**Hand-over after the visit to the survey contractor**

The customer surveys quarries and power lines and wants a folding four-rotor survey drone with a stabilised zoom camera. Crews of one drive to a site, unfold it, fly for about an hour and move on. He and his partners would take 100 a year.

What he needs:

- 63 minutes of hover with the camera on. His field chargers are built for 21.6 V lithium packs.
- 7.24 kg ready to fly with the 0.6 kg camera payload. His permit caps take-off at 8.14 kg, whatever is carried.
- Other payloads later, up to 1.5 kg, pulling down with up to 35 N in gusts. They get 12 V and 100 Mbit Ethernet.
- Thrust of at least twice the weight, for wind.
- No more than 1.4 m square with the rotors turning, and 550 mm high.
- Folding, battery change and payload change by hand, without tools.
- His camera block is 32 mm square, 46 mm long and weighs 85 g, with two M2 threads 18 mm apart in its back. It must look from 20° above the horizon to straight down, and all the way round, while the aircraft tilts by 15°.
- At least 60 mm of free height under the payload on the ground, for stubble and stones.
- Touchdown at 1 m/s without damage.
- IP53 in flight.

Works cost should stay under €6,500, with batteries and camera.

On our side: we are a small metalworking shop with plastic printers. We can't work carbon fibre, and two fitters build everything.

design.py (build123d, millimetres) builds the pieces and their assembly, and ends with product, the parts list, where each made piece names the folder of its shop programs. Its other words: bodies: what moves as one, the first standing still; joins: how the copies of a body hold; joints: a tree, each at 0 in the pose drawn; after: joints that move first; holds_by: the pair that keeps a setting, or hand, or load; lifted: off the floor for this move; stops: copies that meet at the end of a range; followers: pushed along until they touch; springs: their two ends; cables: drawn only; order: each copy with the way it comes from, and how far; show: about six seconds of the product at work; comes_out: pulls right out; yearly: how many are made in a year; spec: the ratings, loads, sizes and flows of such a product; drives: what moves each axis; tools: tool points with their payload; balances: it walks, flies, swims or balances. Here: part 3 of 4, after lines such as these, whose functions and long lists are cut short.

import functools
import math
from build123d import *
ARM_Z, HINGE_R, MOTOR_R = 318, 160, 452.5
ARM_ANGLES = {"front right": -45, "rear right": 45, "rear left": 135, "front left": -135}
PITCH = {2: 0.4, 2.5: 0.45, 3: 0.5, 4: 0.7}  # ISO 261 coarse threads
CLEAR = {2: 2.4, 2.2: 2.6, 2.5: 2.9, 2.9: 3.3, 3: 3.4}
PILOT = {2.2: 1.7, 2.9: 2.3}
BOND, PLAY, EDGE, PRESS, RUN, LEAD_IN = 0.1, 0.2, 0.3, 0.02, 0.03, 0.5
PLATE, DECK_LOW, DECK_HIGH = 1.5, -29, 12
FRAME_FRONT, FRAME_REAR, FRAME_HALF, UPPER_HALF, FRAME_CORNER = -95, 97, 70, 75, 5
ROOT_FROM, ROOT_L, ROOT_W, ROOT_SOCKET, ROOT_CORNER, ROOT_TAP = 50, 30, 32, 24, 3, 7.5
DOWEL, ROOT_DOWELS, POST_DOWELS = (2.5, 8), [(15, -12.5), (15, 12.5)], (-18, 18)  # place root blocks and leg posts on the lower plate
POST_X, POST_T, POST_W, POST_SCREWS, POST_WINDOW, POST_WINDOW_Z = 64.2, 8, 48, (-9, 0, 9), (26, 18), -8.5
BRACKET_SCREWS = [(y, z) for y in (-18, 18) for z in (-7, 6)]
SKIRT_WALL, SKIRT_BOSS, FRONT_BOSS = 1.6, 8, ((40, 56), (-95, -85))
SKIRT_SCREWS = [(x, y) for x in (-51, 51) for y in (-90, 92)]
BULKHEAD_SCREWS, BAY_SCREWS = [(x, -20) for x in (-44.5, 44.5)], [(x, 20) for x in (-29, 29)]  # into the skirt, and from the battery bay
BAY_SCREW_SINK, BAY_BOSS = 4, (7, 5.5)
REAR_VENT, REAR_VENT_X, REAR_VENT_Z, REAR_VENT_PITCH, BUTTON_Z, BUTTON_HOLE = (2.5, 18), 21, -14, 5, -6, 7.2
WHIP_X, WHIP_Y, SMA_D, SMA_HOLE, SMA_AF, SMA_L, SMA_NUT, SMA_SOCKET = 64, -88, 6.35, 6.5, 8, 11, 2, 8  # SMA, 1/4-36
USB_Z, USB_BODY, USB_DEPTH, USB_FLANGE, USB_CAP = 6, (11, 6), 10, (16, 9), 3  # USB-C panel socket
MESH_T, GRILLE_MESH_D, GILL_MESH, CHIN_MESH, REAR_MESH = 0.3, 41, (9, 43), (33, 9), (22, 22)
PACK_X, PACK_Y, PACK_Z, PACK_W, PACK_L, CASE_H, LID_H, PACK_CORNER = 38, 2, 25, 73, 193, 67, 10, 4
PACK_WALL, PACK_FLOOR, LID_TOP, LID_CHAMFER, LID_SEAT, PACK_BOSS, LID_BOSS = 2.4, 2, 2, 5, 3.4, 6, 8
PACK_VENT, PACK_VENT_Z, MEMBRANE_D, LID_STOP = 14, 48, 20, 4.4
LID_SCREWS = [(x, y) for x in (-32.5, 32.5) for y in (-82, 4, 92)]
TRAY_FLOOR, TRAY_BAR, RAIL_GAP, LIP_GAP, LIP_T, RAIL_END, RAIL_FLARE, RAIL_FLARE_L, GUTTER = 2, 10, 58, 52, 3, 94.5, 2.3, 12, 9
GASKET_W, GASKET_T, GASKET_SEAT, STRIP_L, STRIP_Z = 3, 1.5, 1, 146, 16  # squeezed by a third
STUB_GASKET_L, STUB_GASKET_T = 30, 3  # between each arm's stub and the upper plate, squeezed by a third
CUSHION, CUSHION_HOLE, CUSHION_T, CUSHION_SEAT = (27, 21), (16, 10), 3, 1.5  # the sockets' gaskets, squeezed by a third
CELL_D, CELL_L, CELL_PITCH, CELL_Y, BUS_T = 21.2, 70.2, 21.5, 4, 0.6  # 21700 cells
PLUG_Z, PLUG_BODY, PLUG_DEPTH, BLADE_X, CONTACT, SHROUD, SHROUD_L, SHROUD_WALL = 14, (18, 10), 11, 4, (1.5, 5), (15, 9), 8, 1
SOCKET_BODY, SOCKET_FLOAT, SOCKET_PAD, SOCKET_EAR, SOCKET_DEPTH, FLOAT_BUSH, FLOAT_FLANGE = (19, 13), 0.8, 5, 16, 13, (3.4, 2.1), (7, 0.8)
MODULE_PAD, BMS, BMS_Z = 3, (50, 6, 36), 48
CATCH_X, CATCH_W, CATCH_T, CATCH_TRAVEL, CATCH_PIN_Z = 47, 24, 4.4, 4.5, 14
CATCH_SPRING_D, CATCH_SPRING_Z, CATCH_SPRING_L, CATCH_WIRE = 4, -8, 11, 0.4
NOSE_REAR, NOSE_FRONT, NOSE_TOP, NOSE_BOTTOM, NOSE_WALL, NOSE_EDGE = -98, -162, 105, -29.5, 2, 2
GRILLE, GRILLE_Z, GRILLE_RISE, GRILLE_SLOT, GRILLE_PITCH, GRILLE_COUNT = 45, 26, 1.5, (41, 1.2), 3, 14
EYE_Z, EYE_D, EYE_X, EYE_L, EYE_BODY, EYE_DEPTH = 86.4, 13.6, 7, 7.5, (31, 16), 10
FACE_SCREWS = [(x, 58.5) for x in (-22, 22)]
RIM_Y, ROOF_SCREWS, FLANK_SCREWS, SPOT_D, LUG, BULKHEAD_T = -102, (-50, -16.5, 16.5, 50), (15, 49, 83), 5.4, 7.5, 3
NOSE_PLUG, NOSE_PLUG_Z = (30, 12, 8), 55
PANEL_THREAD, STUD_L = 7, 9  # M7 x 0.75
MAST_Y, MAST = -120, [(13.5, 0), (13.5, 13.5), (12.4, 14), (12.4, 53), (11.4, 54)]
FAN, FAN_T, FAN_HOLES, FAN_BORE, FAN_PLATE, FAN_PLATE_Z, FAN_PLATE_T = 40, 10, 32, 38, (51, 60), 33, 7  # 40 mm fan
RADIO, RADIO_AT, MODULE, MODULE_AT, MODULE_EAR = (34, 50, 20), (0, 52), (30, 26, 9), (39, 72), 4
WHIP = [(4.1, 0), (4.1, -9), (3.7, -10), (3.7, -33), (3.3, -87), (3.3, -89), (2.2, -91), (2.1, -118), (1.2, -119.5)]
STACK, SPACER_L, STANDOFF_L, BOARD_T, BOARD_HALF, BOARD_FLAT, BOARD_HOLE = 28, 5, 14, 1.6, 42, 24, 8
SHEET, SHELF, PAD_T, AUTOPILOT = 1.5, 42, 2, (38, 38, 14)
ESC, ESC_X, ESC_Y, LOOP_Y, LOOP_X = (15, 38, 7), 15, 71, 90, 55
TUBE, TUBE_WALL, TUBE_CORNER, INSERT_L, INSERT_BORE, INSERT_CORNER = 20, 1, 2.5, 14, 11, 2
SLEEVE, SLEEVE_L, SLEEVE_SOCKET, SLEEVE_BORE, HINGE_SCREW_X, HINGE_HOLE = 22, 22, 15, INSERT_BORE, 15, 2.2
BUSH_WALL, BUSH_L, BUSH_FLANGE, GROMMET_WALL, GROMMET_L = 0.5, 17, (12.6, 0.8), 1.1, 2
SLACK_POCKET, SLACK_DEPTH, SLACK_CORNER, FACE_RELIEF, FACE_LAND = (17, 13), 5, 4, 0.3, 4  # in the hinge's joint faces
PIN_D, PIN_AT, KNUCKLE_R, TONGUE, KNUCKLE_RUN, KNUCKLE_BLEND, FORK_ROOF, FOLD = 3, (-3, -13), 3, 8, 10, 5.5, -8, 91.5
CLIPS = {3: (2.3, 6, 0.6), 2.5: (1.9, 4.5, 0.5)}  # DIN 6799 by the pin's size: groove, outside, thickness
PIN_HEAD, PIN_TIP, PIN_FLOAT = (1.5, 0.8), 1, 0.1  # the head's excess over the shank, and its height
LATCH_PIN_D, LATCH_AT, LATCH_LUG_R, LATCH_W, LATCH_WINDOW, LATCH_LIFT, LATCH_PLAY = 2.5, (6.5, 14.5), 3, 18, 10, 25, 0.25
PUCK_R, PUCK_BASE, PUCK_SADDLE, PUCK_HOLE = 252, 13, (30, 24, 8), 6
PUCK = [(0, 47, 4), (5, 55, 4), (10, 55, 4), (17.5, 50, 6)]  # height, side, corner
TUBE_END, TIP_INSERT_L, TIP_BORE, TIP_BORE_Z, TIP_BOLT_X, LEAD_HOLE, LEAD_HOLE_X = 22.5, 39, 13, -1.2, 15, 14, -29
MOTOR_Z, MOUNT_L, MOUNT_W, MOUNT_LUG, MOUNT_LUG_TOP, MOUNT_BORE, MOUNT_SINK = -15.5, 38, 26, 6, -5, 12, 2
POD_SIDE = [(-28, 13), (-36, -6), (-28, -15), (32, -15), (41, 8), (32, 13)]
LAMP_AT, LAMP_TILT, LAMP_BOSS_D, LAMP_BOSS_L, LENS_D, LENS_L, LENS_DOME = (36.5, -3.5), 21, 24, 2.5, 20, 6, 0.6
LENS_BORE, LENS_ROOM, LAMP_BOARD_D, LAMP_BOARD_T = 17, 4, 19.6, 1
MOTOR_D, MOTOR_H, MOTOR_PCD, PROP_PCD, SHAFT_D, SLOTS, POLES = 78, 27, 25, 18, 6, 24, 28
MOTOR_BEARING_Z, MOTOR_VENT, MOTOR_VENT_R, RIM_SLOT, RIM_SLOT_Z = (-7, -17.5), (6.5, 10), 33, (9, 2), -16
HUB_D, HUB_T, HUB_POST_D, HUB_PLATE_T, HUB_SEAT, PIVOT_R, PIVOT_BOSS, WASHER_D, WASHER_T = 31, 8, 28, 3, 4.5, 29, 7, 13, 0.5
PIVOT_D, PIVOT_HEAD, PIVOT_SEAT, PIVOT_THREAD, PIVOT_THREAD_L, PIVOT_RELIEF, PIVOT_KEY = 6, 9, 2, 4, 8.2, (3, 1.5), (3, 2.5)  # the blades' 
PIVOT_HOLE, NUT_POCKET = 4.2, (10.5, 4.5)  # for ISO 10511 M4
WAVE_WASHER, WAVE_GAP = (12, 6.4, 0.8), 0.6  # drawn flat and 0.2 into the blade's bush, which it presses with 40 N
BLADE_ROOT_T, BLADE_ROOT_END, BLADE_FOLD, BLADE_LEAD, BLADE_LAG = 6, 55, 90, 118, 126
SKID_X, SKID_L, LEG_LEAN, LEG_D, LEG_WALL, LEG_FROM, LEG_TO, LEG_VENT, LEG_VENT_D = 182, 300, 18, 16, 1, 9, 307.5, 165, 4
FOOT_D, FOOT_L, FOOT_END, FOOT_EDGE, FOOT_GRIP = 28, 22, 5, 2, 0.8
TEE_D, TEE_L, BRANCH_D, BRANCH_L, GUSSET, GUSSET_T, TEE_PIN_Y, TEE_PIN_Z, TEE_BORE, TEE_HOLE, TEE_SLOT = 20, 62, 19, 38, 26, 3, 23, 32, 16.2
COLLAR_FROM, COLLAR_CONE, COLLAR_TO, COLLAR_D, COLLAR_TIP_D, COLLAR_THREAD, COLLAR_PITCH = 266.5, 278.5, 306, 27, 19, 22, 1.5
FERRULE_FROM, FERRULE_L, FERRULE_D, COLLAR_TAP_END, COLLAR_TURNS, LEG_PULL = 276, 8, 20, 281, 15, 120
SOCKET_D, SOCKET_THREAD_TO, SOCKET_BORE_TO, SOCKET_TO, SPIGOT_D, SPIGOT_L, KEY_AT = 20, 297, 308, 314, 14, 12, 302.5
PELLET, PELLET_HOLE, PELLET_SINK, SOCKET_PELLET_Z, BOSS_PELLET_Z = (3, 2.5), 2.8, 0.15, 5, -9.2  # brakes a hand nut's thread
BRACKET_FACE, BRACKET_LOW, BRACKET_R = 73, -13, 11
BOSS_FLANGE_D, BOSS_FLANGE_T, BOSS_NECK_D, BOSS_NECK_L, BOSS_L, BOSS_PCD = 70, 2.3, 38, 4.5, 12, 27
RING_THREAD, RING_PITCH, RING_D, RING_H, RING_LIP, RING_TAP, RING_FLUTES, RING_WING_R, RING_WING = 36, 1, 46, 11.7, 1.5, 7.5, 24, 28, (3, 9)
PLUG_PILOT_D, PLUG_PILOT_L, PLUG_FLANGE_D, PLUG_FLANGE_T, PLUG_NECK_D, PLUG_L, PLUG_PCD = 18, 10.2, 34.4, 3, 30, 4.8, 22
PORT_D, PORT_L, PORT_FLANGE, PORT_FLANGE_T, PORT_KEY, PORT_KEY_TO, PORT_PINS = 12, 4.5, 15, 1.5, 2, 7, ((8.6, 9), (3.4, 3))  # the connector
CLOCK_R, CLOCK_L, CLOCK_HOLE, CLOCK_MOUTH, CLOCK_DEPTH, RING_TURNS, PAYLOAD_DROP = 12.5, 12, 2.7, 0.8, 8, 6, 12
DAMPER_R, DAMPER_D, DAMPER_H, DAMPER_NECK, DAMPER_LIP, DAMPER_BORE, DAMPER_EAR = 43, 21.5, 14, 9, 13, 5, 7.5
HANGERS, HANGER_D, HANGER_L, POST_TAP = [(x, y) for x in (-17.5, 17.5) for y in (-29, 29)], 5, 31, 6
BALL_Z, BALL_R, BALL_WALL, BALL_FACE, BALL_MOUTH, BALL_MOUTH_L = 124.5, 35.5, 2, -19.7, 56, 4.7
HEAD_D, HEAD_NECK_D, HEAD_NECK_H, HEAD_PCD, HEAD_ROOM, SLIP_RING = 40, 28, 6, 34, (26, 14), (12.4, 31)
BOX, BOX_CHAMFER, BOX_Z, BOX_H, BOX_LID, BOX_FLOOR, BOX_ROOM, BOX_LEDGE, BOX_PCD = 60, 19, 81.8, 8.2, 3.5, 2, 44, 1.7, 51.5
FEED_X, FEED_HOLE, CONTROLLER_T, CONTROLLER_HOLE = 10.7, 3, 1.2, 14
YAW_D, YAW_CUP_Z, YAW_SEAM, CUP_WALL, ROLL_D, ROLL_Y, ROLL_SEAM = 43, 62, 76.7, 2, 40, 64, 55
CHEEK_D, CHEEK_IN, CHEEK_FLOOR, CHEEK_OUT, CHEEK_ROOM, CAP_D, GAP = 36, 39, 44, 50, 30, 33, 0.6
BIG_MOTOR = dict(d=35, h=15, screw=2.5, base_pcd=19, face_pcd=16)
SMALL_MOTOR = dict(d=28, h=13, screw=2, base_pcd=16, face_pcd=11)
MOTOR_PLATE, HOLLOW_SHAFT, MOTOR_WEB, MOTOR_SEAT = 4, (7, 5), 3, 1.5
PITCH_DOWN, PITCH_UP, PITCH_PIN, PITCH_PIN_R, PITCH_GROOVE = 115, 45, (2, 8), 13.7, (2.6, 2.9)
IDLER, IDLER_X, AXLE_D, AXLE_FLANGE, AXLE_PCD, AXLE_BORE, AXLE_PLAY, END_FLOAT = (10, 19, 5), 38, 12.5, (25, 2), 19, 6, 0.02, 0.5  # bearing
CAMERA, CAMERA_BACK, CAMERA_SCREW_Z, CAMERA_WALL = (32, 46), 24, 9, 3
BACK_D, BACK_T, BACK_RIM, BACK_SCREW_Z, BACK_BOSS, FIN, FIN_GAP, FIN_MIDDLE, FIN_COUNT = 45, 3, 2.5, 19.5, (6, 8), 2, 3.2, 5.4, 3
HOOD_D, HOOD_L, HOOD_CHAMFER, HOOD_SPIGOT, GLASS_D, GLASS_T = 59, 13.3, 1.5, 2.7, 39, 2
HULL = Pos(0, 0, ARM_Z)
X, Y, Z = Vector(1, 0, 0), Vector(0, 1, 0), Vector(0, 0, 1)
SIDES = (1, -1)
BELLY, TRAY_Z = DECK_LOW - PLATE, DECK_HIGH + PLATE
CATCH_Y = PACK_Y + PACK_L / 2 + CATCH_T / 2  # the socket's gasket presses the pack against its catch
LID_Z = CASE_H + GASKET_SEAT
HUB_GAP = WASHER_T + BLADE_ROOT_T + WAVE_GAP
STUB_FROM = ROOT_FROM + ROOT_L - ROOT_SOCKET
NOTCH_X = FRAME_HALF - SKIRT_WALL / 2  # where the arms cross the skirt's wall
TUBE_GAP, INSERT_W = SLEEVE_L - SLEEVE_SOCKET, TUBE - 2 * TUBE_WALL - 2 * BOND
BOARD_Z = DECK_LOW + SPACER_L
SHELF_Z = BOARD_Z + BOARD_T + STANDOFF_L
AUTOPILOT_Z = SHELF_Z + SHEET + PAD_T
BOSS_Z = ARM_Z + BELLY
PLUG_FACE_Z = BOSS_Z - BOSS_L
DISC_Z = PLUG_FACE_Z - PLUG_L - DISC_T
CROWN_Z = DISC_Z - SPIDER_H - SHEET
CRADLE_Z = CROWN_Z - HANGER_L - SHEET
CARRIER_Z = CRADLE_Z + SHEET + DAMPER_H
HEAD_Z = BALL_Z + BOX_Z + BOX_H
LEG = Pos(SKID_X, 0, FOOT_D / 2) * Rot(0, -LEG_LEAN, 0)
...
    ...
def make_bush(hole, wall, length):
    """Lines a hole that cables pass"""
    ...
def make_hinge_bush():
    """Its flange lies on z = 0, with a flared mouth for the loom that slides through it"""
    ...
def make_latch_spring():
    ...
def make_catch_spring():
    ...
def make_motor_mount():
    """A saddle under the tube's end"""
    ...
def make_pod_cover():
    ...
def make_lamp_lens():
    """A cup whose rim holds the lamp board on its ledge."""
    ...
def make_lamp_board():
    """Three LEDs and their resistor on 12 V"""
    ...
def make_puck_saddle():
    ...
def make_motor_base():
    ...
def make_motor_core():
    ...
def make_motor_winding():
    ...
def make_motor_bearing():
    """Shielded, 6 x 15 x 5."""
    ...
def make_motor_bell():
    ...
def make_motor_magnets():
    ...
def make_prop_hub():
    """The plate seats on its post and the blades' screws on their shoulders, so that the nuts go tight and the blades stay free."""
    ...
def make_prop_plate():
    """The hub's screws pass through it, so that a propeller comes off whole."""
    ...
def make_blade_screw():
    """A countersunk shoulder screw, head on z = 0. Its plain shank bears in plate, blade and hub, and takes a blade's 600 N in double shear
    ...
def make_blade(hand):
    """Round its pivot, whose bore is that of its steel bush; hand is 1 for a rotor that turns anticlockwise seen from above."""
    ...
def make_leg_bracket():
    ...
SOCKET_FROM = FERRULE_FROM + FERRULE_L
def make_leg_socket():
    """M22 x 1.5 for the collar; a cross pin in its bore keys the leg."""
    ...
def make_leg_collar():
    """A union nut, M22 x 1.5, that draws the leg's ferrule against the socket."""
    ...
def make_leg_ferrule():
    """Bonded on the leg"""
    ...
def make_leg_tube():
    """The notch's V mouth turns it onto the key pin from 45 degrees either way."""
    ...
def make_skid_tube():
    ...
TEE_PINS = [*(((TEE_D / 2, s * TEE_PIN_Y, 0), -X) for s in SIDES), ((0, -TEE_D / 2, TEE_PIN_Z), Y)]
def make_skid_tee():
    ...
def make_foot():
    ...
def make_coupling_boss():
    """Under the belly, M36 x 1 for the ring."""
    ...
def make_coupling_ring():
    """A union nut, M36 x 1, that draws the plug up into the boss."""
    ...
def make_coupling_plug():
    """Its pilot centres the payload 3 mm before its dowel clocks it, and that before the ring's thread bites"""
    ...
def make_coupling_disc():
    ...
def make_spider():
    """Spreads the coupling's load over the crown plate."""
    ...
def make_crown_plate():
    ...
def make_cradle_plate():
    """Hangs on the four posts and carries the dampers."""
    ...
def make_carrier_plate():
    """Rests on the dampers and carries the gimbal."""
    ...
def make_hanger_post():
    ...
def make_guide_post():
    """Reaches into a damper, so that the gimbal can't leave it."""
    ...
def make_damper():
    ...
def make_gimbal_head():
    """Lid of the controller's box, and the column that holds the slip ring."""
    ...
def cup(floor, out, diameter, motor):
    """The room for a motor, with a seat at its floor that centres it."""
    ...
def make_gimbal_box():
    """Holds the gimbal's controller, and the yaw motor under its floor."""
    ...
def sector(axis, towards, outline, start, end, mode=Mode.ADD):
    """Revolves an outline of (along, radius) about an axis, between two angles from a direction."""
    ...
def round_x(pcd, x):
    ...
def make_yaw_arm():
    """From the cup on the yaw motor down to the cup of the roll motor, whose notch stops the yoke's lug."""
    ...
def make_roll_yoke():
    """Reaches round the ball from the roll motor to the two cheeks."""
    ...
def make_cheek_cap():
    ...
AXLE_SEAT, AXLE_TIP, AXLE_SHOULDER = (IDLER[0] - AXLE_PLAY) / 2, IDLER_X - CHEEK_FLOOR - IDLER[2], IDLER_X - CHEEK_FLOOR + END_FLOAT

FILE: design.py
AXLE_OUTSIDE = [(AXLE_SEAT - EDGE, AXLE_TIP), (AXLE_SEAT, AXLE_TIP + EDGE), (AXLE_SEAT, AXLE_SHOULDER), (AXLE_D / 2, AXLE_SHOULDER),
                (AXLE_D / 2, 0), (AXLE_FLANGE[0] / 2, 0), (AXLE_FLANGE[0] / 2, AXLE_FLANGE[1])]


def make_pitch_axle():
    """The hollow trunnion opposite the pitch motor, in brass to balance it about the roll axis; its bearing floats on it, as the motor locates the ball"""
    with BuildPart() as axle:
        turned([*AXLE_OUTSIDE, (AXLE_BORE / 2, AXLE_FLANGE[1]), (AXLE_BORE / 2, AXLE_OUTSIDE[0][1])])
        holes(level(polar(AXLE_PCD, 4), 0), Z, CLEAR[2.2], AXLE_FLANGE[1])
    return axle.part


def make_camera_shell():
    """The camera goes in from behind, on its finned back. The groove in the left cheek stops on the yoke's pin."""
    seat, end, wall = CHEEK_IN - SMALL_MOTOR["h"], CHEEK_IN - GAP, CAMERA_BACK - CAMERA_WALL
    screws = [(0, CAMERA_BACK, s * BACK_SCREW_Z) for s in SIDES]
    inner, outer, floor, pin = PITCH_PIN_R - PITCH_GROOVE[0] / 2, PITCH_PIN_R + PITCH_GROOVE[0] / 2, PITCH_GROOVE[1] - end, math.degrees(math.asin(PITCH_PIN[0] / 2 / PITCH_PIN_R))
    with BuildPart() as room:
        Sphere(BALL_R - BALL_WALL, rotation=(90, 90, 0))
        split(bisect_by=Plane.XZ.offset(-BALL_FACE - BALL_MOUTH_L), keep=Keep.BOTTOM)
        split(bisect_by=Plane.XZ.offset(-wall))
        holes([(seat - MOTOR_WEB, 0, 0)], X, SMALL_MOTOR["d"] + 5, BALL_R)
        holes([(IDLER[2] + MOTOR_WEB - IDLER_X, 0, 0)], -X, IDLER[1] + 6, BALL_R)
        holes(screws, -Y, *BACK_BOSS)
    with BuildPart() as shell:
        Sphere(BALL_R, rotation=(90, 90, 0))
        rounds([(-end, 0, 0)], X, CHEEK_D, 2 * end)
        split(bisect_by=Plane.XZ.offset(-BALL_FACE), keep=Keep.BOTTOM)
        split(bisect_by=Plane.XZ.offset(-CAMERA_BACK - BACK_RIM))
        add(room.part, mode=Mode.SUBTRACT)
        holes([(0, BALL_FACE, 0)], Y, BALL_MOUTH, HOOD_SPIGOT + EDGE)
        holes([(0, BALL_FACE, 0)], Y, CAMERA[0] * 1.44, BALL_MOUTH_L + 1)
        lead_in([(0, BALL_FACE, 0)], Y, BALL_MOUTH)
        cup((seat, 0, 0), X, SMALL_MOTOR["d"] + 1, SMALL_MOTOR)
        lead_in([(end, 0, 0)], -X, SMALL_MOTOR["d"] + 1)
        holes(round_x(SMALL_MOTOR["face_pcd"], seat), -X, CLEAR[2], MOTOR_WEB)
        holes([(IDLER[2] - IDLER_X, 0, 0)], -X, IDLER[1] + RUN, BALL_R)
        lead_in([(-end, 0, 0)], X, IDLER[1] + RUN)
        holes([(0, 0, 0)], -X, IDLER[1] - 2.5, BALL_R)
        sector(Axis.X, -Z, [(-end, inner), (floor, inner), (floor, outer), (-end, outer)], -PITCH_DOWN - pin, PITCH_UP + pin, Mode.SUBTRACT)
        holes([(0, CAMERA_BACK, 0)], Y, BACK_D + 2 * BOND, BACK_RIM)
        slab(Plane.XZ.offset(-CAMERA_BACK), (CAMERA[0] + 2 * PLAY,) * 2, BACK_BOSS[1], 4 + PLAY, mode=Mode.SUBTRACT)
        holes(screws, -Y, PILOT[2.2], BACK_BOSS[1] - 0.8)
    return shell.part


BACK_CROWN, BACK_SHOULDER = BALL_R - CAMERA_BACK, math.sqrt(BALL_R ** 2 - (BACK_D / 2) ** 2) - CAMERA_BACK
BACK_SLOTS = [(0, FIN_MIDDLE), *((s * (FIN_MIDDLE / 2 + k * (FIN + FIN_GAP) - FIN_GAP / 2), FIN_GAP) for s in SIDES for k in range(1, FIN_COUNT + 1))]  # middle, width
BACK_HOLES = {size: [(0, s * z, 0) for s in SIDES] for size, z in ((2, CAMERA_SCREW_Z), (2.2, BACK_SCREW_Z))}


def make_camera_back():
    """The ball's rear cap: the camera is screwed to it on heat paste, and its weight balances the hood"""
    with BuildPart() as back:
        with BuildSketch(Plane.XZ):
            with BuildLine():
                Polyline((0, BACK_CROWN), (0, 0), (BACK_D / 2, 0), (BACK_D / 2, BACK_SHOULDER))
                RadiusArc((BACK_D / 2, BACK_SHOULDER), (0, BACK_CROWN), -BALL_R)
            make_face()
        revolve(axis=Axis.Z)
        for x, width in BACK_SLOTS:
            slab(Plane.XY.offset(BACK_T), (width, BACK_D + 2), BACK_CROWN, at=[(x, 0)], mode=Mode.SUBTRACT)
        for size, places in BACK_HOLES.items():
            holes(places, Z, CLEAR[size], BACK_T)
    return back.part


HOOD_OUTSIDE = [(HOOD_D / 2 - HOOD_CHAMFER, HOOD_L), (HOOD_D / 2, HOOD_L - HOOD_CHAMFER), (HOOD_D / 2, 0), (BALL_MOUTH / 2 - BOND, 0), (BALL_MOUTH / 2 - BOND, -HOOD_SPIGOT)]
HOOD_INSIDE = [(GLASS_D / 2 + BOND, HOOD_L), (GLASS_D / 2 + BOND, HOOD_L - GLASS_T), (GLASS_D / 2 - 2, HOOD_L - GLASS_T), (GLASS_D / 2 - 2, HOOD_L - GLASS_T - 1),
               (BALL_MOUTH / 2 - 1.2, HOOD_L - GLASS_T - 1), (BALL_MOUTH / 2 - 1.2, -HOOD_SPIGOT)]


def make_lens_hood():
    with BuildPart() as hood:
        turned([*HOOD_OUTSIDE, *reversed(HOOD_INSIDE)])
    return hood.part


# Bought units

def make_gimbal_stator(d, h, screw, base_pcd, face_pcd):
    """Base on z = 0, with bearing tube and twelve wound teeth."""
    with BuildPart() as stator:
        rounds([(0, 0, 0)], Z, d, MOTOR_PLATE)
        rounds([(0, 0, 0)], Z, HOLLOW_SHAFT[0] + 4, h - MOTOR_PLATE)
        with BuildSketch(Plane.XY.offset(MOTOR_PLATE + 0.8)):
            Circle(d / 2 - 7)
            with PolarLocations(d / 2 - 5.5, 12):
                Rectangle(5, 3)
        extrude(amount=h - 2 * MOTOR_PLATE - 1.6)
        holes([(0, 0, 0)], Z, HOLLOW_SHAFT[0] + 0.05, h)
        holes([(0, 0, 0)], Z, HOLLOW_SHAFT[0] + 2.5, 1.5)
        holes(level(polar(base_pcd, 4), 0), Z, screw, MOTOR_PLATE)
    return stator.part

def make_gimbal_rotor(d, h, screw, base_pcd, face_pcd):
    """Bell with its magnet ring and hollow shaft; its face lies at z = h."""
    outer, inner = (v / 2 for v in HOLLOW_SHAFT)
    with BuildPart() as rotor:
        turned([(inner, 0.5), (outer + 1, 0.5), (outer + 1, 1.5), (outer, 1.5), (outer, h - MOTOR_PLATE), (d / 2 - 2.5, h - MOTOR_PLATE), (d / 2 - 2.5, MOTOR_PLATE + 0.5), (d / 2, MOTOR_PLATE + 0.5), (d / 2, h), (inner, h)])
        holes(level(polar(face_pcd, 4), h), -Z, screw, MOTOR_PLATE - EDGE)
    return rotor.part


def make_slip_ring():
    with BuildPart() as capsule:
        rounds([(0, 0, 0)], -Z, *SLIP_RING)
        rounds([(0, 0, 0)], Z, SLIP_RING[0] + 5, 2)
        holes([(0, 0, -SLIP_RING[1])], Z, HOLLOW_SHAFT[1], SLIP_RING[1] - 4)
    return capsule.part


SLIP_RING_Z = CARRIER_Z + HEAD_NECK_H
SLIP_SHAFT_L = SLIP_RING_Z - 4 - (BALL_Z + BOX_Z - 5)


def make_slip_ring_shaft():
    with BuildPart() as shaft:
        rounds([(0, 0, -4)], -Z, HOLLOW_SHAFT[1] - 0.06, SLIP_SHAFT_L)
    return shaft.part


def make_gimbal_controller():
    with BuildPart() as board:
        rounds([(0, 0, 0)], Z, BOX_ROOM - 1, CONTROLLER_T)
        slab(Plane.XY.offset(CONTROLLER_T), (7, 7), 1.5, at=polar(BOX_ROOM - 17, 4))
        holes([(0, 0, 0)], Z, CONTROLLER_HOLE, CONTROLLER_T)
    return board.part


def make_camera():
    side, length = CAMERA
    with BuildPart() as camera:
        slab(facing((0, CAMERA_BACK, 0), -Y), (side, side), length - 10, 4)
        rounds([(0, CAMERA_BACK, 0)], -Y, side - 2, length)
        holes([(0, CAMERA_BACK - length, 0)], Y, side - 8, 1.5)
        holes([(0, CAMERA_BACK, s * CAMERA_SCREW_Z) for s in SIDES], -Y, 2, 4)
    return camera.part


def make_cell_block():
    with BuildPart() as block:
        with Locations((0, 0, BUS_T + CELL_L / 2)):
            with GridLocations(CELL_PITCH, CELL_PITCH, 3, 8):
                Cylinder(CELL_D / 2, CELL_L)
        for z in (0, BUS_T + CELL_L):
            slab(Plane.XY.offset(z), (2.5 * CELL_PITCH, 7.5 * CELL_PITCH), BUS_T, 3)
    return block.part


def contacts(grow, length, mode=Mode.ADD):
    slab(Plane.XZ, [v + grow for v in CONTACT], length, at=[(s * BLADE_X, 0) for s in SIDES], mode=mode)


def make_pack_plug():
    """Its shroud stands out from y = 0, the pack's face, and leads the socket onto the blades, which are dead until the pack is switched on in its bay."""
    with BuildPart() as plug:
        slab(Plane.XZ, PLUG_BODY, -PLUG_DEPTH)
        slab(Plane.XZ.offset(-PACK_WALL), (PLUG_BODY[0] + 8, PLUG_BODY[1] + 4), -2)
        slab(Plane.XZ, SHROUD, SHROUD_L, 2)
        chamfer(plug.faces().sort_by(Axis.Y)[0].edges(), SHROUD_WALL - EDGE)
        slab(Plane.XZ, [v - 2 * SHROUD_WALL for v in SHROUD], SHROUD_L, 1, mode=Mode.SUBTRACT)
        contacts(0, SHROUD_L - 2)
    return plug.part


def make_bay_socket():
    """Its face lies on y = 0, with the live contacts sunk in it. It floats on two bushes, and so follows the pack."""
    seat = BULKHEAD_T + SOCKET_PAD - CUSHION_SEAT
    with BuildPart() as socket:
        slab(Plane.XZ, SOCKET_BODY, seat + SOCKET_DEPTH)
        slab(Plane.XZ.offset(seat), (2 * SOCKET_EAR + FLOAT_FLANGE[0], PLUG_BODY[1]), 2)
        slab(Plane.XZ, [v + 2 * BOND for v in SHROUD], SHROUD_L - 1, 2 + BOND, mode=Mode.SUBTRACT)
        mouth(Plane.XZ, [v + 2 * BOND for v in SHROUD], 2 + BOND, SOCKET_FLOAT)
        slab(Plane.XZ, [v - 2 * (SHROUD_WALL + BOND) for v in SHROUD], SHROUD_L - 1, 1)
        contacts(0.02, SHROUD_L - 2, Mode.SUBTRACT)
        holes([(s * SOCKET_EAR, -seat, 0) for s in SIDES], -Y, FLOAT_BUSH[0] + 2 * SOCKET_FLOAT, 2)
    return socket.part


def make_socket_bush():
    """Stands on z = 0; a little longer than the socket's ear is thick."""
    with BuildPart() as bush:
        rounds([(0, 0, 0)], Z, *FLOAT_BUSH)
        rounds([(0, 0, FLOAT_BUSH[1])], Z, *FLOAT_FLANGE)
        holes([(0, 0, 0)], Z, CLEAR[2], FLOAT_BUSH[1] + FLOAT_FLANGE[1])
    return bush.part


def make_payload_socket():
    """Its flange lies under z = 0, the belly, and centres the boss; its key enters the lower plate."""
    with BuildPart() as socket:
        rounds([(0, 0, 0)], Z, PORT_D - BOND, PORT_L)
        keyway(0, PORT_L, BOND, Mode.ADD)
        rounds([(0, 0, 0)], -Z, PLUG_PILOT_D - BOND, PORT_FLANGE_T)
        rounds([at for circle in PORT_PINS for at in level(polar(*circle), 0)], -Z, 1, BOSS_L - PLUG_PILOT_L)
    return socket.part


def make_payload_plug():
    """Its face lies on z = 0; the spring pins press its flange into the coupling's plug."""
    with BuildPart() as plug:
        rounds([(0, 0, 0)], -Z, PORT_D - BOND, PLUG_L + PLUG_PILOT_L)
        keyway(0, -PLUG_L - PLUG_PILOT_L, BOND, Mode.ADD)
        rounds([(0, 0, 0)], -Z, PORT_FLANGE, PORT_FLANGE_T)
    return plug.part


def make_service_port():
    """Panel face on z = 0, under its rubber cap."""
    with BuildPart() as port:
        slab(Plane.XY, USB_BODY, -USB_DEPTH, 2)
        slab(Plane.XY, USB_FLANGE, USB_CAP / 2, 3)
        slab(Plane.XY, [v + 1 for v in USB_BODY], USB_CAP, 3)
    return port.part


def make_finned(size, fins):
    """A boxed module on z = 0 with cooling fins along Y."""
    with BuildPart() as module:
        slab(Plane.XY, size[:2], size[2], 1.5)
        if fins:
            slab(Plane.XY.offset(size[2]), (size[0] / (2 * fins + 1), size[1] / 2), -size[2] / 3, at=[(2 * size[0] / (2 * fins + 1) * (k - (fins - 1) / 2), 0) for k in range(fins)], mode=Mode.SUBTRACT)
    return module.part


def make_eared(size, fins=0):
    ears = [(0, s * (size[1] / 2 + MODULE_EAR), 0) for s in SIDES]
    with BuildPart() as module:
        add(make_finned(size, fins))
        slab(Plane.XY, (PACK_BOSS + 2, size[1] + 4 * MODULE_EAR - 1), 2, 2)
        holes(ears, Z, CLEAR[2.2], 2)
    return module.part


def make_rangefinder():
    """Seat on z = 0, lenses toward +Z."""
    with BuildPart() as eye:
        slab(Plane.XY, EYE_BODY, -EYE_DEPTH, EYE_D / 2)
        rounds([(s * EYE_X, 0, 0) for s in SIDES], Z, EYE_D, EYE_L)
        holes([(s * EYE_X, 0, EYE_L) for s in SIDES], -Z, EYE_D - 1.6, 2)
    return eye.part


def make_fan():
    with BuildPart() as fan:
        slab(Plane.XY, (FAN, FAN), FAN_T, 3)
        holes([(0, 0, 0)], Z, FAN_BORE, FAN_T)
        rounds([(0, 0, 1)], Z, FAN / 2, FAN_T - 1)
        for angle in (0, 90):
            slab(Plane(Pos(0, 0, FAN_T) * Rot(0, 0, angle)), (FAN - 1, 2), -1)
        with PolarLocations(FAN / 3, 7):
            with Locations(Pos(0, 0, FAN_T / 2 - 0.5) * Rot(40, 0, 0)):
                Box(FAN / 4 - 1, 8, 0.8)
        holes(level(square(FAN_HOLES / 2), 0), Z, CLEAR[2.9], FAN_T)
    return fan.part


def make_mesh(size):
    with BuildPart() as mesh:
        slab(Plane.XY, size, MESH_T, 1)
    return mesh.part


def make_round(diameter, length):
    with BuildPart() as disc:
        rounds([(0, 0, 0)], Z, diameter, length)
    return disc.part


def make_sma_jack():
    """Flange under z = 0, thread toward +Z."""
    with BuildPart() as jack:
        with BuildSketch():
            RegularPolygon(SMA_AF / 2, 6, major_radius=False, rotation=30)
        extrude(amount=-2)
        rounds([(0, 0, -2)], -Z, 4, 5)
        rounds([(0, 0, 0)], Z, SMA_D, SMA_L)
    return jack.part


def make_rod_antenna():
    """Its foot lies on z = 0, with the SMA thread inside."""
    with BuildPart() as antenna:
        turned([(0, 0), *WHIP, (0, WHIP[-1][1])])
        holes([(0, 0, 0)], -Z, SMA_D, SMA_SOCKET)
    return antenna.part


def make_satellite_antenna():
    """Its lead leaves through the threaded stud."""
    with BuildPart() as antenna:
        turned([(0, 0), *MAST, (0, MAST[-1][1])])
        rounds([(0, 0, 0)], -Z, PANEL_THREAD, STUD_L)
    return antenna.part


def make_puck():
    with BuildPart() as puck:
        for z, side, corner in PUCK:
            with BuildSketch(Plane.XY.offset(z)) as section:
                Rectangle(side, side)
                chamfer(section.vertices(), corner)
        loft(ruled=True)
        for angle in (45, -135):
            split(bisect_by=Plane(Rot(0, 0, angle) * Pos(PUCK[-1][1] / 2 - 3, 0, PUCK[-1][0]) * Rot(0, 20, 0)), keep=Keep.BOTTOM)
    return puck.part


def make_button():
    """Panel face on z = 0, M7 x 0.75 behind it."""
    with BuildPart() as button:
        turned([(0, -14), (3.5, -14), (3.5, 0), (5.5, 0), (5.5, 1.8), (3.5, 1.8), (3.5, 3), (2, 3), (2, 5), (0, 5)])
    return button.part


def make_hexagon(flats, length, bore):
    with BuildPart() as hexagon:
        with BuildSketch():
            RegularPolygon(flats / 2, 6, major_radius=False)
        extrude(amount=length)
        holes([(0, 0, 0)], Z, bore, length)
    return hexagon.part


def make_lock_nut():
    """ISO 10511 M4."""
    with BuildPart() as nut:
        add(make_hexagon(7, 3.2, 4))
        turned([(2, 3.2), (3.3, 3.2), (2.8, 5), (2, 5)])
    return nut.part


def make_clevis_pin(d, grip):
    """Head on z = 0, shank toward -Z; its groove takes a DIN 6799 ring."""
    (groove, _, thickness), r, start = CLIPS[d], (d - RUN) / 2, -grip - PIN_FLOAT
    end = start - thickness - 0.05
    with BuildPart() as pin:
        turned([(0, PIN_HEAD[1]), ((d + PIN_HEAD[0]) / 2, PIN_HEAD[1]), ((d + PIN_HEAD[0]) / 2, 0), (r, 0), (r, start), (groove / 2, start), (groove / 2, end),
                (r, end), (r, end - PIN_TIP + EDGE), (r - EDGE, end - PIN_TIP), (0, end - PIN_TIP)])
    return pin.part


def make_clip(d):
    """DIN 6799, open toward +X."""
    groove, outside, thickness = CLIPS[d]
    with BuildPart() as clip:
        add(ring(outside, (outside - groove) / 2, thickness))
        slab(Plane.XY, (outside, 0.8 * groove), thickness, at=[(outside / 2, 0)], mode=Mode.SUBTRACT)
    return clip.part


def make_screw(kind, d, length):
    """Head on z = 0, shank toward -Z."""
    r, tip = d / 2, [(0, -length), (0.38 * d, -length), (d / 2, 0.12 * d - length)]
    profile, socket = {
        "button": ([*tip, (r, 0), (0.95 * d, 0), (0.95 * d, 0.08 * d), (0.86 * d, 0.22 * d), (0.38 * d, 0.55 * d), (0, 0.55 * d)], 0.55 * d),
        "cap": ([*tip, (r, 0), (0.75 * d + 0.4 + (d > 2.2) * 0.05, 0), (0.75 * d + 0.4 + (d > 2.2) * 0.05, d), (0, d)], d),
        "pan": ([*tip, (r, 0), (d, 0), (d, 0.36 * d), (0.6 * d, 0.8 * d), (0, 0.8 * d)], 0.8 * d),
        "tapping": ([(0, -length), (0.1 * d, -length), (r, 0.8 * d - length), (r, 0), (0.95 * d, 0), (0.95 * d, 0.48 * d), (0.62 * d, 0.83 * d), (0, 0.83 * d)], 0.83 * d),
    }[kind]
    with BuildPart() as screw:
        turned(profile)
        with BuildSketch(Plane.XY.offset(socket)):
            RegularPolygon(d / 3, 6, major_radius=False)
        extrude(amount=-0.35 * d, mode=Mode.SUBTRACT)
    return screw.part


def make_dowel(d, length):
    with BuildPart() as dowel:
        rounds([(0, 0, 0)], Z, d, length)
        chamfer(dowel.edges().filter_by(GeomType.CIRCLE), d / 10)
    return dowel.part


# Where everything sits

def seat(frame, point, out):
    """The place of a piece whose +Z points out from this point."""
    return frame * facing(point, out).location


WORLD = Location()
ARMS = [HULL * Rot(0, 0, a) for a in ARM_ANGLES.values()]
HINGES = [arm * Pos(HINGE_R, 0, 0) for arm in ARMS]
TIPS = [arm * Pos(MOTOR_R, 0, 0) for arm in ARMS]
MOTORS = [tip * Pos(0, 0, MOTOR_Z) for tip in TIPS]
HUBS = [motor * Pos(0, 0, -MOTOR_H) * Rot(0, 0, 90) for motor in MOTORS]
PIVOTS = [hub * Rot(0, 0, a) * Pos(PIVOT_R, 0, -HUB_T) for hub in HUBS for a in (0, 180)]
BLADES = [pivot * Pos(0, 0, -WASHER_T - BLADE_ROOT_T / 2) for pivot in PIVOTS]
HANDS = (-1, 1, -1, 1)  # diagonal rotors turn the same way, so that their torques cancel
QUARTERS = [(1, -1), (1, 1), (-1, 1), (-1, -1)]
HALVES = [WORLD, Rot(0, 0, 180)]
LEGS = [half * LEG for half in HALVES]
PACKS = [HULL * Pos(s * PACK_X, PACK_Y, PACK_Z) for s in SIDES]
CATCHES = [HULL * Pos(s * CATCH_X, CATCH_Y, 0) for s in SIDES]
BALL = Pos(0, 0, BALL_Z)
FAN_Y = NOSE_FRONT + NOSE_WALL + FAN_PLATE_T
FAN_SEAT = seat(HULL, (0, FAN_Y, GRILLE_Z), -Y)
MODULE_Y, SOCKET_Y = NOSE_REAR - MODULE_PAD, NOSE_REAR - SOCKET_PAD
JACKS = [seat(HULL, (x, y, DECK_LOW), -Z) for x, y in WHIPS]
YAW_MOTOR, ROLL_MOTOR, PITCH_MOTOR = seat(BALL, (0, 0, BOX_Z), -Z), seat(BALL, (0, ROLL_Y, 0), -Y), seat(BALL, (CHEEK_IN, 0, 0), -X)
AXLE, IDLER_SEAT, HOOD = seat(BALL, (-CHEEK_FLOOR, 0, 0), -X), seat(BALL, (-IDLER_X, 0, 0), X), seat(BALL, (0, BALL_FACE, 0), -Y)
GILLS = [seat(HULL, (s * at.X, at.Y, at.Z), (-s * GILL.z_dir.X, -GILL.z_dir.Y, 0)) for at in [GILL.from_local_coords((-0.5, 0, -NOSE_WALL))] for s in SIDES]
PELLETS = [*(seat(leg, (COLLAR_THREAD / 2 - PELLET_SINK, 0, SOCKET_FROM + SOCKET_PELLET_Z), -X) for leg in LEGS), seat(WORLD, (0, RING_THREAD / 2 - PELLET_SINK, BOSS_Z + BOSS_PELLET_Z), -Y)]
HINGE_SCREWS = [((0, s * SLEEVE / 2, 0), s * Y) for s in SIDES]
BACK = seat(BALL, (0, CAMERA_BACK, 0), Y)


def under_base(motor, sizes, web):
    return [seat(motor, (x, y, -web), -Z) for x, y in polar(sizes["base_pcd"], 4)]


def on_face(motor, sizes):
    return [seat(motor, (x, y, sizes["h"] + MOTOR_WEB), Z) for x, y in polar(sizes["face_pcd"], 4)]


if __name__ == "__main__":
    button_3x6, button_3x8, button_25x6 = make_screw("button", 3, 6), make_screw("button", 3, 8), make_screw("button", 2.5, 6)
    cap_3x10, cap_2x6, pan_2x5, panel_nut = make_screw("cap", 3, 10), make_screw("cap", 2, 6), make_screw("pan", 2, 5), make_hexagon(10, 2, PANEL_THREAD)
    tapping_22x65, tapping_22x95, tapping_29x95, tapping_29x13, tapping_29x16 = (make_screw("tapping", *size) for size in ((2.2, 6.5), (2.2, 9.5), (2.9, 9.5), (2.9, 13), (2.9, 16)))
    short_dowel = make_dowel(*DOWEL)
    module, big_stator, big_rotor = make_eared(MODULE), make_gimbal_stator(**BIG_MOTOR), make_gimbal_rotor(**BIG_MOTOR)

    def each(piece, places):
        return [place * piece for place in places]

    assembly = Compound(children=[
        HULL * Pos(0, 0, BELLY) * make_lower_plate(),  # Lower plate-1
        HULL * Pos(0, 0, DECK_HIGH) * make_upper_plate(),  # Upper plate-1
        HULL * make_skirt(),  # Skirt-1
        HULL * Pos(0, 0, TRAY_Z) * make_battery_tray(),  # Battery tray-1
        *each(make_deck_gasket(), [HULL * Pos(x, y, TRAY_Z) for x, y in WINDOWS]),  # Deck gasket
        HULL * Pos(0, 0, TRAY_Z) * make_service_gasket(),  # Service gasket-1
        seat(HULL, (0, FRAME_FRONT - GASKET_SEAT, STRIP_Z), Y) * make_bulkhead_strip(),  # Bulkhead strip-1
        *each(make_socket_gasket(), [seat(HULL, (x, FRAME_FRONT - CUSHION_SEAT, z), Y) for x, z in SOCKETS]),  # Socket gasket
        HULL * make_bulkhead(),  # Bulkhead-1
        HULL * make_nose_cover(),  # Nose cover-1
        *each(make_root_block(), [arm * Pos(ROOT_FROM, 0, 0) for arm in ARMS]),  # Root block
        *each(make_leg_post(), [HULL * half * Pos(POST_X, 0, 0) for half in HALVES]),  # Leg post
        *each(short_dowel, [HULL * Pos(x, y, BELLY) for x, y in DOWELS]),  # Deck dowel
        *each(button_3x8, [seat(HULL, (x, y, z), out) for z, out in ((BELLY, -Z), (TRAY_Z, Z)) for x, y in ROOT_HOLES + POST_HOLES]),  # Plate screw
        *each(tapping_29x95, [seat(HULL, (x, y, BELLY), -Z) for x, y in SKIRT_SCREWS]),  # Skirt screw
        *each(tapping_29x13, [seat(HULL, (x, y, TRAY_Z + TRAY_FLOOR), Z) for x, y in SKIRT_SCREWS]),  # Tray screw
        *each(tapping_29x95, [seat(HULL, (x, NOSE_REAR, z), -Y) for x, z in BULKHEAD_SCREWS]),  # Bulkhead screw
        *each(tapping_29x13, [seat(HULL, (x, FRAME_FRONT + TRAY_BAR - BAY_SCREW_SINK, z), Y) for x, z in BAY_SCREWS]),  # Bay screw
        *each(tapping_22x65, [seat(HULL, at, out) for at, out in RIM_SCREWS]),  # Rim screw
        *each(make_hexagon(5.5, SPACER_L, 3.2), [HULL * Pos(x, y, DECK_LOW) for x, y in square(STACK)]),  # Board spacer
        HULL * Pos(0, 0, BOARD_Z) * make_distribution_board(),  # Distribution board-1
        *each(make_hexagon(5.5, STANDOFF_L, 3), [HULL * Pos(x, y, BOARD_Z + BOARD_T) for x, y in square(STACK)]),  # Standoff
        *each(make_screw("button", 3, 14), [seat(HULL, (x, y, BELLY), -Z) for x, y in square(STACK)]),  # Stack screw
        HULL * Pos(0, 0, SHELF_Z) * make_autopilot_shelf(),  # Autopilot shelf-1
        *each(button_3x6, [HULL * Pos(x, y, SHELF_Z + SHEET) for x, y in square(STACK)]),  # Shelf screw
        HULL * Pos(0, 0, SHELF_Z + SHEET) * make_autopilot_pad(),  # Autopilot pad-1
        HULL * Pos(0, 0, AUTOPILOT_Z) * make_finned(AUTOPILOT, 0),  # Autopilot-1
        *each(make_finned(ESC, 3), [HULL * Pos(sx * ESC_X, sy * ESC_Y, DECK_LOW) for sx, sy in QUARTERS]),  # Motor controller
        seat(HULL, (0, FRAME_REAR, BUTTON_Z), Y) * make_button(),  # Stop button-1
        seat(HULL, (0, FRAME_REAR - SKIRT_WALL, BUTTON_Z), -Y) * panel_nut,  # Button nut-1
        seat(HULL, (0, FRAME_REAR, USB_Z), Y) * make_service_port(),  # Service port-1
        seat(HULL, (RADIO_AT[0], MODULE_Y, RADIO_AT[1]), -Y) * make_eared(RADIO, 5),  # Radio-1
        seat(HULL, (MODULE_AT[0], MODULE_Y, MODULE_AT[1]), -Y) * module,  # Satellite receiver-1
        seat(HULL, (-MODULE_AT[0], MODULE_Y, MODULE_AT[1]), -Y) * module,  # Sensor hub-1
        *each(make_bay_socket(), [HULL * Pos(x, FRAME_FRONT - CUSHION_SEAT, z) for x, z in SOCKETS]),  # Bay socket
        *each(make_socket_bush(), [seat(HULL, (x, SOCKET_Y, z), -Y) for x, z in SOCKET_SCREWS]),  # Socket bush
        *each(tapping_22x95, [seat(HULL, (x, SOCKET_Y - FLOAT_BUSH[1] - FLOAT_FLANGE[1], z), -Y) for x, z in SOCKET_SCREWS]),  # Socket screw
        *each(tapping_22x65, [seat(HULL, (x, MODULE_Y - 2, z), -Y) for x, z in MODULE_SCREWS]),  # Module screw
        *each(make_rangefinder(), [HULL * eye.location for eye in EYE_SEATS]),  # Rangefinder
        FAN_SEAT * make_fan_plate(),  # Fan plate-1
        FAN_SEAT * Pos(0, 0, FAN_PLATE_T - MESH_T - BOND) * make_round(GRILLE_MESH_D, MESH_T),  # Grille mesh-1
        *each(make_mesh(GILL_MESH), GILLS),  # Gill mesh
        HULL * CHIN.offset(-NOSE_WALL - MESH_T).location * make_mesh(CHIN_MESH),  # Chin mesh-1
        seat(HULL, (0, FAN_Y, NOSE_PLUG_Z), Y) * make_finned(NOSE_PLUG, 0),  # Nose plug-1
        *each(make_mesh(REAR_MESH), [seat(HULL, (s * REAR_VENT_X, FRAME_REAR - SKIRT_WALL, REAR_VENT_Z), -Y) for s in SIDES]),  # Vent mesh
        FAN_SEAT * Rot(0, 180, 0) * make_fan(),  # Fan-1
        *each(tapping_29x16, [seat(FAN_SEAT, (x, y, -FAN_T), -Z) for x, y in square(FAN_HOLES / 2)]),  # Fan screw
        *each(tapping_22x65, [seat(HULL, (x, NOSE_FRONT, z), -Y) for x, z in FACE_SCREWS]),  # Face screw
        *each(make_sma_jack(), JACKS),  # Antenna jack
        *each(make_hexagon(SMA_AF, SMA_NUT, SMA_D), [jack * Pos(0, 0, PLATE) for jack in JACKS]),  # Jack nut
        *each(make_rod_antenna(), [HULL * Pos(x, y, BELLY - SMA_NUT) for x, y in WHIPS]),  # Rod antenna
        HULL * Pos(0, MAST_Y, NOSE_TOP) * make_satellite_antenna(),  # Satellite antenna-1
        seat(HULL, (0, MAST_Y, NOSE_TOP - NOSE_WALL), -Z) * panel_nut,  # Antenna nut-1
        *each(make_pack_catch(), CATCHES),  # Pack catch
        *each(make_catch_spring(), [c * Pos(0, 0, CATCH_SPRING_Z) for c in CATCHES]),  # Catch spring
        *each(short_dowel, [seat(c, (0, 4.6, CATCH_PIN_Z), -Y) for c in CATCHES]),  # Catch pin
        *each(make_pack_case(), PACKS),  # Pack case
        *each(make_lid_gasket(), [p * Pos(0, 0, CASE_H) for p in PACKS]),  # Lid gasket
        *each(make_pack_lid(), [p * Pos(0, 0, LID_Z) for p in PACKS]),  # Pack lid
        *each(tapping_22x95, [p * Pos(x, y, LID_Z + LID_SEAT) for p in PACKS for x, y in LID_SCREWS]),  # Lid screw
        *each(make_cell_block(), [p * Pos(0, CELL_Y, PACK_FLOOR) for p in PACKS]),  # Cell block
        *each(make_finned((BMS[0], BMS[2], BMS[1]), 0), [seat(p, (0, PACK_WALL - PACK_L / 2, BMS_Z), Y) for p in PACKS]),  # Protection board
        *each(make_pack_plug(), [p * Pos(0, -PACK_L / 2, PLUG_Z) for p in PACKS]),  # Pack plug
        *each(make_round(MEMBRANE_D, MESH_T), [seat(p, (0, PACK_L / 2 - LEAD_IN, PACK_VENT_Z), Y) for p in PACKS]),  # Pack vent
        *each(make_arm_stub(), [arm * Pos(STUB_FROM, 0, 0) for arm in ARMS]),  # Arm stub
        *each(make_stub_gasket(), [HULL * Pos(sx * NOTCH_X, sy * NOTCH_X, DECK_HIGH - STUB_GASKET_T) for sx, sy in QUARTERS]),  # Stub gasket
        *each(make_inner_hinge(), HINGES),  # Inner hinge
        *each(make_outer_hinge(), HINGES),  # Outer hinge
        *each(make_hinge_insert(), [h * Pos(s * HINGE_SCREW_X, 0, 0) for s in (-1, 1) for h in HINGES]),  # Hinge insert
        *each(pan_2x5, [seat(h * Pos(-HINGE_SCREW_X, 0, 0), *s) for h in HINGES for s in (*HINGE_SCREWS, ((0, 0, SLEEVE / 2), Z))]),  # Stub screw
        *each(pan_2x5, [seat(h * Pos(HINGE_SCREW_X, 0, 0), *s) for h in HINGES for s in HINGE_SCREWS]),  # Arm screw
        *each(make_hinge_bush(), [seat(h, (s * SLACK_DEPTH, 0, 0), -s * X) for s in (-1, 1) for h in HINGES]),  # Hinge bush
        *each(make_bush(LEAD_HOLE, GROMMET_WALL, GROMMET_L), [t * Pos(LEAD_HOLE_X, 0, (TUBE_WALL - TUBE - GROMMET_L) / 2) for t in TIPS]),  # Lead grommet
        ARMS[3] * Pos(PUCK_R, 0, TUBE / 2 - GROMMET_L) * make_bush(PUCK_HOLE, GROMMET_WALL, 2 * GROMMET_L),  # Puck grommet-1
        *each(make_clevis_pin(PIN_D, SLEEVE), [seat(h, (PIN_AT[0], SLEEVE / 2, PIN_AT[1]), Y) for h in HINGES]),  # Hinge pin
        *each(make_clip(PIN_D), [seat(h, (PIN_AT[0], -SLEEVE / 2 - PIN_FLOAT, PIN_AT[1]), -Y) * Rot(0, 0, 90) for h in HINGES]),  # Hinge clip
        *each(make_latch_lever(), HINGES),  # Latch lever
        *each(make_clevis_pin(LATCH_PIN_D, LATCH_W), [seat(h, (LATCH_AT[0], LATCH_W / 2, LATCH_AT[1]), Y) for h in HINGES]),  # Latch pin
        *each(make_clip(LATCH_PIN_D), [seat(h, (LATCH_AT[0], -LATCH_W / 2 - PIN_FLOAT, LATCH_AT[1]), -Y) * Rot(0, 0, -90) for h in HINGES]),  # Latch clip
        *each(make_screw("cap", 2, 5), [h * Pos(HINGE_SCREW_X, 0, SLEEVE / 2) for h in HINGES]),  # Spring stud
        *each(make_latch_spring(), [h * Pos(HINGE_SCREW_X, 0, SLEEVE / 2) for h in HINGES]),  # Latch spring
        *each(make_arm_tube(), [h * Pos(TUBE_GAP, 0, 0) for h in HINGES[:3]]),  # Arm tube
        HINGES[3] * Pos(TUBE_GAP, 0, 0) * make_puck_arm_tube(),  # Puck arm tube-1
        ARMS[3] * Pos(PUCK_R, 0, 0) * make_puck_saddle(),  # Puck saddle-1
        ARMS[3] * Pos(PUCK_R, 0, PUCK_BASE) * Rot(0, 0, 45) * make_puck(),  # Compass puck-1
        *each(make_tip_insert(), TIPS),  # Tip insert

        *each(make_motor_mount(), TIPS),  # Motor mount
        *each(make_screw("button", 3, 25), [t * Pos(s * TIP_BOLT_X, 0, TUBE / 2) for t in TIPS for s in SIDES]),  # Mount bolt
        *each(button_3x8, [t * Pos(x, y, -TUBE / 2 - MOUNT_SINK) for t in TIPS for x, y in polar(MOTOR_PCD, 4)]),  # Motor screw
        *each(make_pod_cover(), TIPS),  # Pod cover
        *each(button_3x6, [t * Pos(0, 0, POD_SIDE[0][1] - 1.5) for t in TIPS]),  # Pod screw
        *each(make_lamp_board(), [t * LAMP * Pos(0, 0, LAMP_BOSS_L - LENS_L - LAMP_BOARD_T) for t in TIPS]),  # Lamp board
        *each(make_lamp_lens(), [t * LAMP * Pos(0, 0, LAMP_BOSS_L - LENS_L) for t in TIPS]),  # Lamp lens
        *each(make_motor_base(), MOTORS),  # Motor base
        *each(make_motor_core(), MOTORS),  # Motor core
        *each(make_motor_winding(), MOTORS),  # Motor winding
        *each(make_motor_bearing(), [m * Pos(0, 0, z) for m in MOTORS for z in MOTOR_BEARING_Z]),  # Motor bearing
        *each(make_motor_bell(), MOTORS),  # Motor bell
        *each(make_motor_magnets(), MOTORS),  # Motor magnets
        *each(make_prop_hub(), HUBS),  # Propeller hub
        *each(cap_3x10, [seat(h, (x, y, -HUB_SEAT), -Z) for h in HUBS for x, y in polar(PROP_PCD, 4)]),  # Hub screw
        *each(make_prop_plate(), [h * Pos(0, 0, -HUB_T - HUB_GAP - HUB_PLATE_T) for h in HUBS]),  # Propeller plate
        *each(make_blade_screw(), [seat(p, (0, 0, -HUB_GAP - HUB_PLATE_T), -Z) for p in PIVOTS]),  # Blade screw
        *each(make_lock_nut(), [p * Pos(0, 0, HUB_T - NUT_POCKET[1]) for p in PIVOTS]),  # Blade nut
        *each(ring(WASHER_D, (WASHER_D - PIVOT_D - PLAY) / 2, WASHER_T), [p * Pos(0, 0, -WASHER_T) for p in PIVOTS]),  # Blade washer
        *each(ring(WAVE_WASHER[0], (WAVE_WASHER[0] - WAVE_WASHER[1]) / 2, WAVE_WASHER[2]), [p * Pos(0, 0, -HUB_GAP) for p in PIVOTS]),  # Friction washer
        *each(make_blade(-1), [b for k, b in enumerate(BLADES) if HANDS[k // 2] < 0]),  # Clockwise blade
        *each(make_blade(1), [b for k, b in enumerate(BLADES) if HANDS[k // 2] > 0]),  # Anticlockwise blade
        *each(make_leg_bracket(), [HULL * half for half in HALVES]),  # Leg bracket
        *each(make_screw("button", 3, 12), [seat(HULL * half, (BRACKET_FACE, y, z), X) for half in HALVES for y, z in BRACKET_SCREWS]),  # Bracket screw
        *each(make_leg_socket(), [leg * Pos(0, 0, SOCKET_FROM) for leg in LEGS]),  # Leg socket
        *each(make_dowel(PIN_D, 2 * BRACKET_R), [seat(leg, (0, -BRACKET_R, SOCKET_TO + SPIGOT_L / 2), Y) for leg in LEGS]),  # Socket pin
        *each(make_dowel(PIN_D, SOCKET_D), [seat(leg, (0, -SOCKET_D / 2, KEY_AT), Y) for leg in LEGS]),  # Key pin
        *each(make_leg_collar(), [leg * Pos(0, 0, COLLAR_FROM) for leg in LEGS]),  # Leg collar
        *each(make_leg_ferrule(), [leg * Pos(0, 0, FERRULE_FROM) for leg in LEGS]),  # Leg ferrule
        *each(make_leg_tube(), [leg * Pos(0, 0, LEG_FROM) for leg in LEGS]),  # Leg tube
        *each(make_skid_tee(), LEGS),  # Skid tee
        *each(make_skid_tube(), LEGS),  # Skid tube
        *each(ring(PIN_D, 0.6, TEE_D), [seat(leg, *pin) for leg in LEGS for pin in TEE_PINS]),  # Tee pin
        *each(make_round(*PELLET), PELLETS),  # Locking pellet
        *each(make_foot(), [seat(leg, (0, s * (SKID_L / 2 + FOOT_END - FOOT_L), 0), s * Y) for leg in LEGS for s in SIDES]),  # Foot
        Pos(0, 0, BOSS_Z) * make_coupling_boss(),  # Coupling boss-1
        *each(button_3x8, [HULL * Pos(x, y, DECK_LOW) for x, y in polar(BOSS_PCD, 4)]),  # Boss screw
        Pos(0, 0, BOSS_Z) * make_payload_socket(),  # Payload socket-1
        Pos(0, 0, PLUG_FACE_Z + PLUG_PILOT_L) * make_payload_plug(),  # Payload plug-1
        Pos(0, 0, PLUG_FACE_Z) * make_coupling_plug(),  # Coupling plug-1
        Pos(CLOCK_R, 0, PLUG_FACE_Z - PLUG_L) * make_dowel(LATCH_PIN_D, CLOCK_L),  # Clocking pin-1
        Pos(0, 0, PLUG_FACE_Z - PLUG_FLANGE_T - RING_LIP) * make_coupling_ring(),  # Coupling ring-1
        Pos(0, 0, DISC_Z) * make_coupling_disc(),  # Coupling disc-1
        Pos(0, 0, CROWN_Z + SHEET) * make_spider(),  # Spider-1
        Pos(0, 0, CROWN_Z) * make_crown_plate(),  # Crown plate-1
        *each(make_screw("button", 3, 22), [seat(WORLD, (x, y, CROWN_Z), -Z) for x, y in polar(PLUG_PCD, 4)]),  # Coupling screw
        *each(tapping_22x65, [seat(WORLD, (x, y, CROWN_Z), -Z) for x, y in SPIDER_SCREWS]),  # Spider screw
        *each(make_guide_post(), [Pos(x, y, CROWN_Z) for x, y in DAMPERS]),  # Guide post
        *each(button_25x6, [Pos(x, y, CROWN_Z + SHEET) for x, y in DAMPERS]),  # Guide screw
        *each(make_hanger_post(), [Pos(x, y, CRADLE_Z + SHEET) for x, y in HANGERS]),  # Hanger post
        *each(button_25x6, [seat(WORLD, (x, y, z), out) for z, out in ((CRADLE_Z, -Z), (CROWN_Z + SHEET, Z)) for x, y in HANGERS]),  # Hanger screw
        Pos(0, 0, CRADLE_Z) * make_cradle_plate(),  # Cradle plate-1
        *each(make_damper(), [Pos(x, y, CARRIER_Z - DAMPER_H / 2) for x, y in DAMPERS]),  # Damper
        Pos(0, 0, CARRIER_Z) * make_carrier_plate(),  # Carrier plate-1
        *each(tapping_22x65, [Pos(x, y, CARRIER_Z + SHEET) for x, y in polar(HEAD_PCD, 4)]),  # Carrier screw
        Pos(0, 0, HEAD_Z) * make_gimbal_head(),  # Gimbal head-1
        *each(tapping_22x65, [Pos(x, y, HEAD_Z + BOX_LID - 2) for x, y in polar(BOX_PCD, 4)]),  # Head screw
        Pos(0, 0, SLIP_RING_Z) * make_slip_ring(),  # Slip ring-1
        Pos(0, 0, SLIP_RING_Z) * make_slip_ring_shaft(),  # Slip ring shaft-1
        BALL * Pos(0, 0, BOX_Z) * make_gimbal_box(),  # Gimbal box-1
        BALL * Pos(0, 0, BOX_Z + BOX_FLOOR + BOX_LEDGE) * make_gimbal_controller(),  # Gimbal controller-1
        YAW_MOTOR * big_stator,  # Yaw stator-1
        YAW_MOTOR * big_rotor,  # Yaw rotor-1
        ROLL_MOTOR * big_stator,  # Roll stator-1
        ROLL_MOTOR * big_rotor,  # Roll rotor-1
        PITCH_MOTOR * make_gimbal_stator(**SMALL_MOTOR),  # Pitch stator-1
        PITCH_MOTOR * make_gimbal_rotor(**SMALL_MOTOR),  # Pitch rotor-1
        *each(make_screw("button", 2.5, 5), under_base(YAW_MOTOR, BIG_MOTOR, BOX_FLOOR)),  # Yaw base screw
        *each(button_25x6, on_face(YAW_MOTOR, BIG_MOTOR)),  # Yaw face screw
        *each(button_25x6, under_base(ROLL_MOTOR, BIG_MOTOR, MOTOR_WEB)),  # Roll base screw
        *each(button_25x6, on_face(ROLL_MOTOR, BIG_MOTOR)),  # Roll face screw
        *each(make_screw("cap", 2, 8), under_base(PITCH_MOTOR, SMALL_MOTOR, CHEEK_FLOOR - CHEEK_IN)),  # Pitch base screw
        *each(cap_2x6, on_face(PITCH_MOTOR, SMALL_MOTOR)),  # Pitch face screw
        BALL * make_yaw_arm(),  # Yaw arm-1
        BALL * make_roll_yoke(),  # Roll yoke-1
        *each(make_cheek_cap(), [seat(BALL, (s * (CHEEK_OUT - SHEET), 0, 0), s * X) for s in SIDES]),  # Cheek cap
        AXLE * make_pitch_axle(),  # Pitch axle-1
        *each(tapping_22x65, [AXLE * Pos(x, y, AXLE_FLANGE[1]) for x, y in polar(AXLE_PCD, 4)]),  # Axle screw
        IDLER_SEAT * ring(12.9, 1.45, IDLER[2]),  # Idler inner ring-1
        IDLER_SEAT * ring(IDLER[1], 3, IDLER[2]),  # Idler outer ring-1
        BALL * make_camera_shell(),  # Camera shell-1
        BALL * make_camera(),  # Camera-1
        BACK * make_camera_back(),  # Camera back-1
        *each(cap_2x6, [BACK * Pos(x, y, BACK_T) for x, y, _ in BACK_HOLES[2]]),  # Camera screw
        *each(tapping_22x95, [BACK * Pos(x, y, BACK_T) for x, y, _ in BACK_HOLES[2.2]]),  # Back screw
        seat(BALL, (-CHEEK_FLOOR, 0, -PITCH_PIN_R), X) * make_dowel(*PITCH_PIN),  # Pitch stop pin-1
        HOOD * make_lens_hood(),  # Lens hood-1
        HOOD * Pos(0, 0, HOOD_L - GLASS_T) * make_round(GLASS_D, GLASS_T),  # Window-1
    ])


# The product

def made(name, material, finish, **more):
    return {name: {"folder": name.lower().replace(" ", "_"), "material": material, "finish": finish, **more}}


def bought(what, *names, **more):
    return {name: {"bought": what, **more} for name in names}


def thread(d, start, end, pitch=None, male=False):
    return {"male": male, "d": d, "pitch": pitch or PITCH[d], "from": list(start), "to": list(end)}


def gimbal_motor(name, sizes, grams):
    d, h = sizes["screw"], sizes["h"]
    what = f"hollow-shaft gimbal motor {sizes['d']} x {h} mm, 12 V, {GIMBAL_TORQUE[name][0]} N m, with two ball bearings and magnetic encoder ({name.lower()})"
    return {**bought(what, f"{name} stator", finish="dark grey paint", material="aluminium", grams=grams, threads=[thread(d, (x, y, 0), (x, y, MOTOR_PLATE)) for x, y in polar(sizes["base_pcd"], 4)]),
            **bought(what, f"{name} rotor", finish="black paint", material="aluminium", grams=grams - 4, threads=[thread(d, (x, y, h), (x, y, h - MOTOR_PLATE + EDGE)) for x, y in polar(sizes["face_pcd"], 4)])}


def some(name, count, group=1, skip=0):
    """The names of one group of a piece's copies."""
    return [f"{name}-{skip + count * (group - 1) + k}" for k in range(1, count + 1)]


def nth(k, *names):
    return [f"{name}-{k}" for name in names]
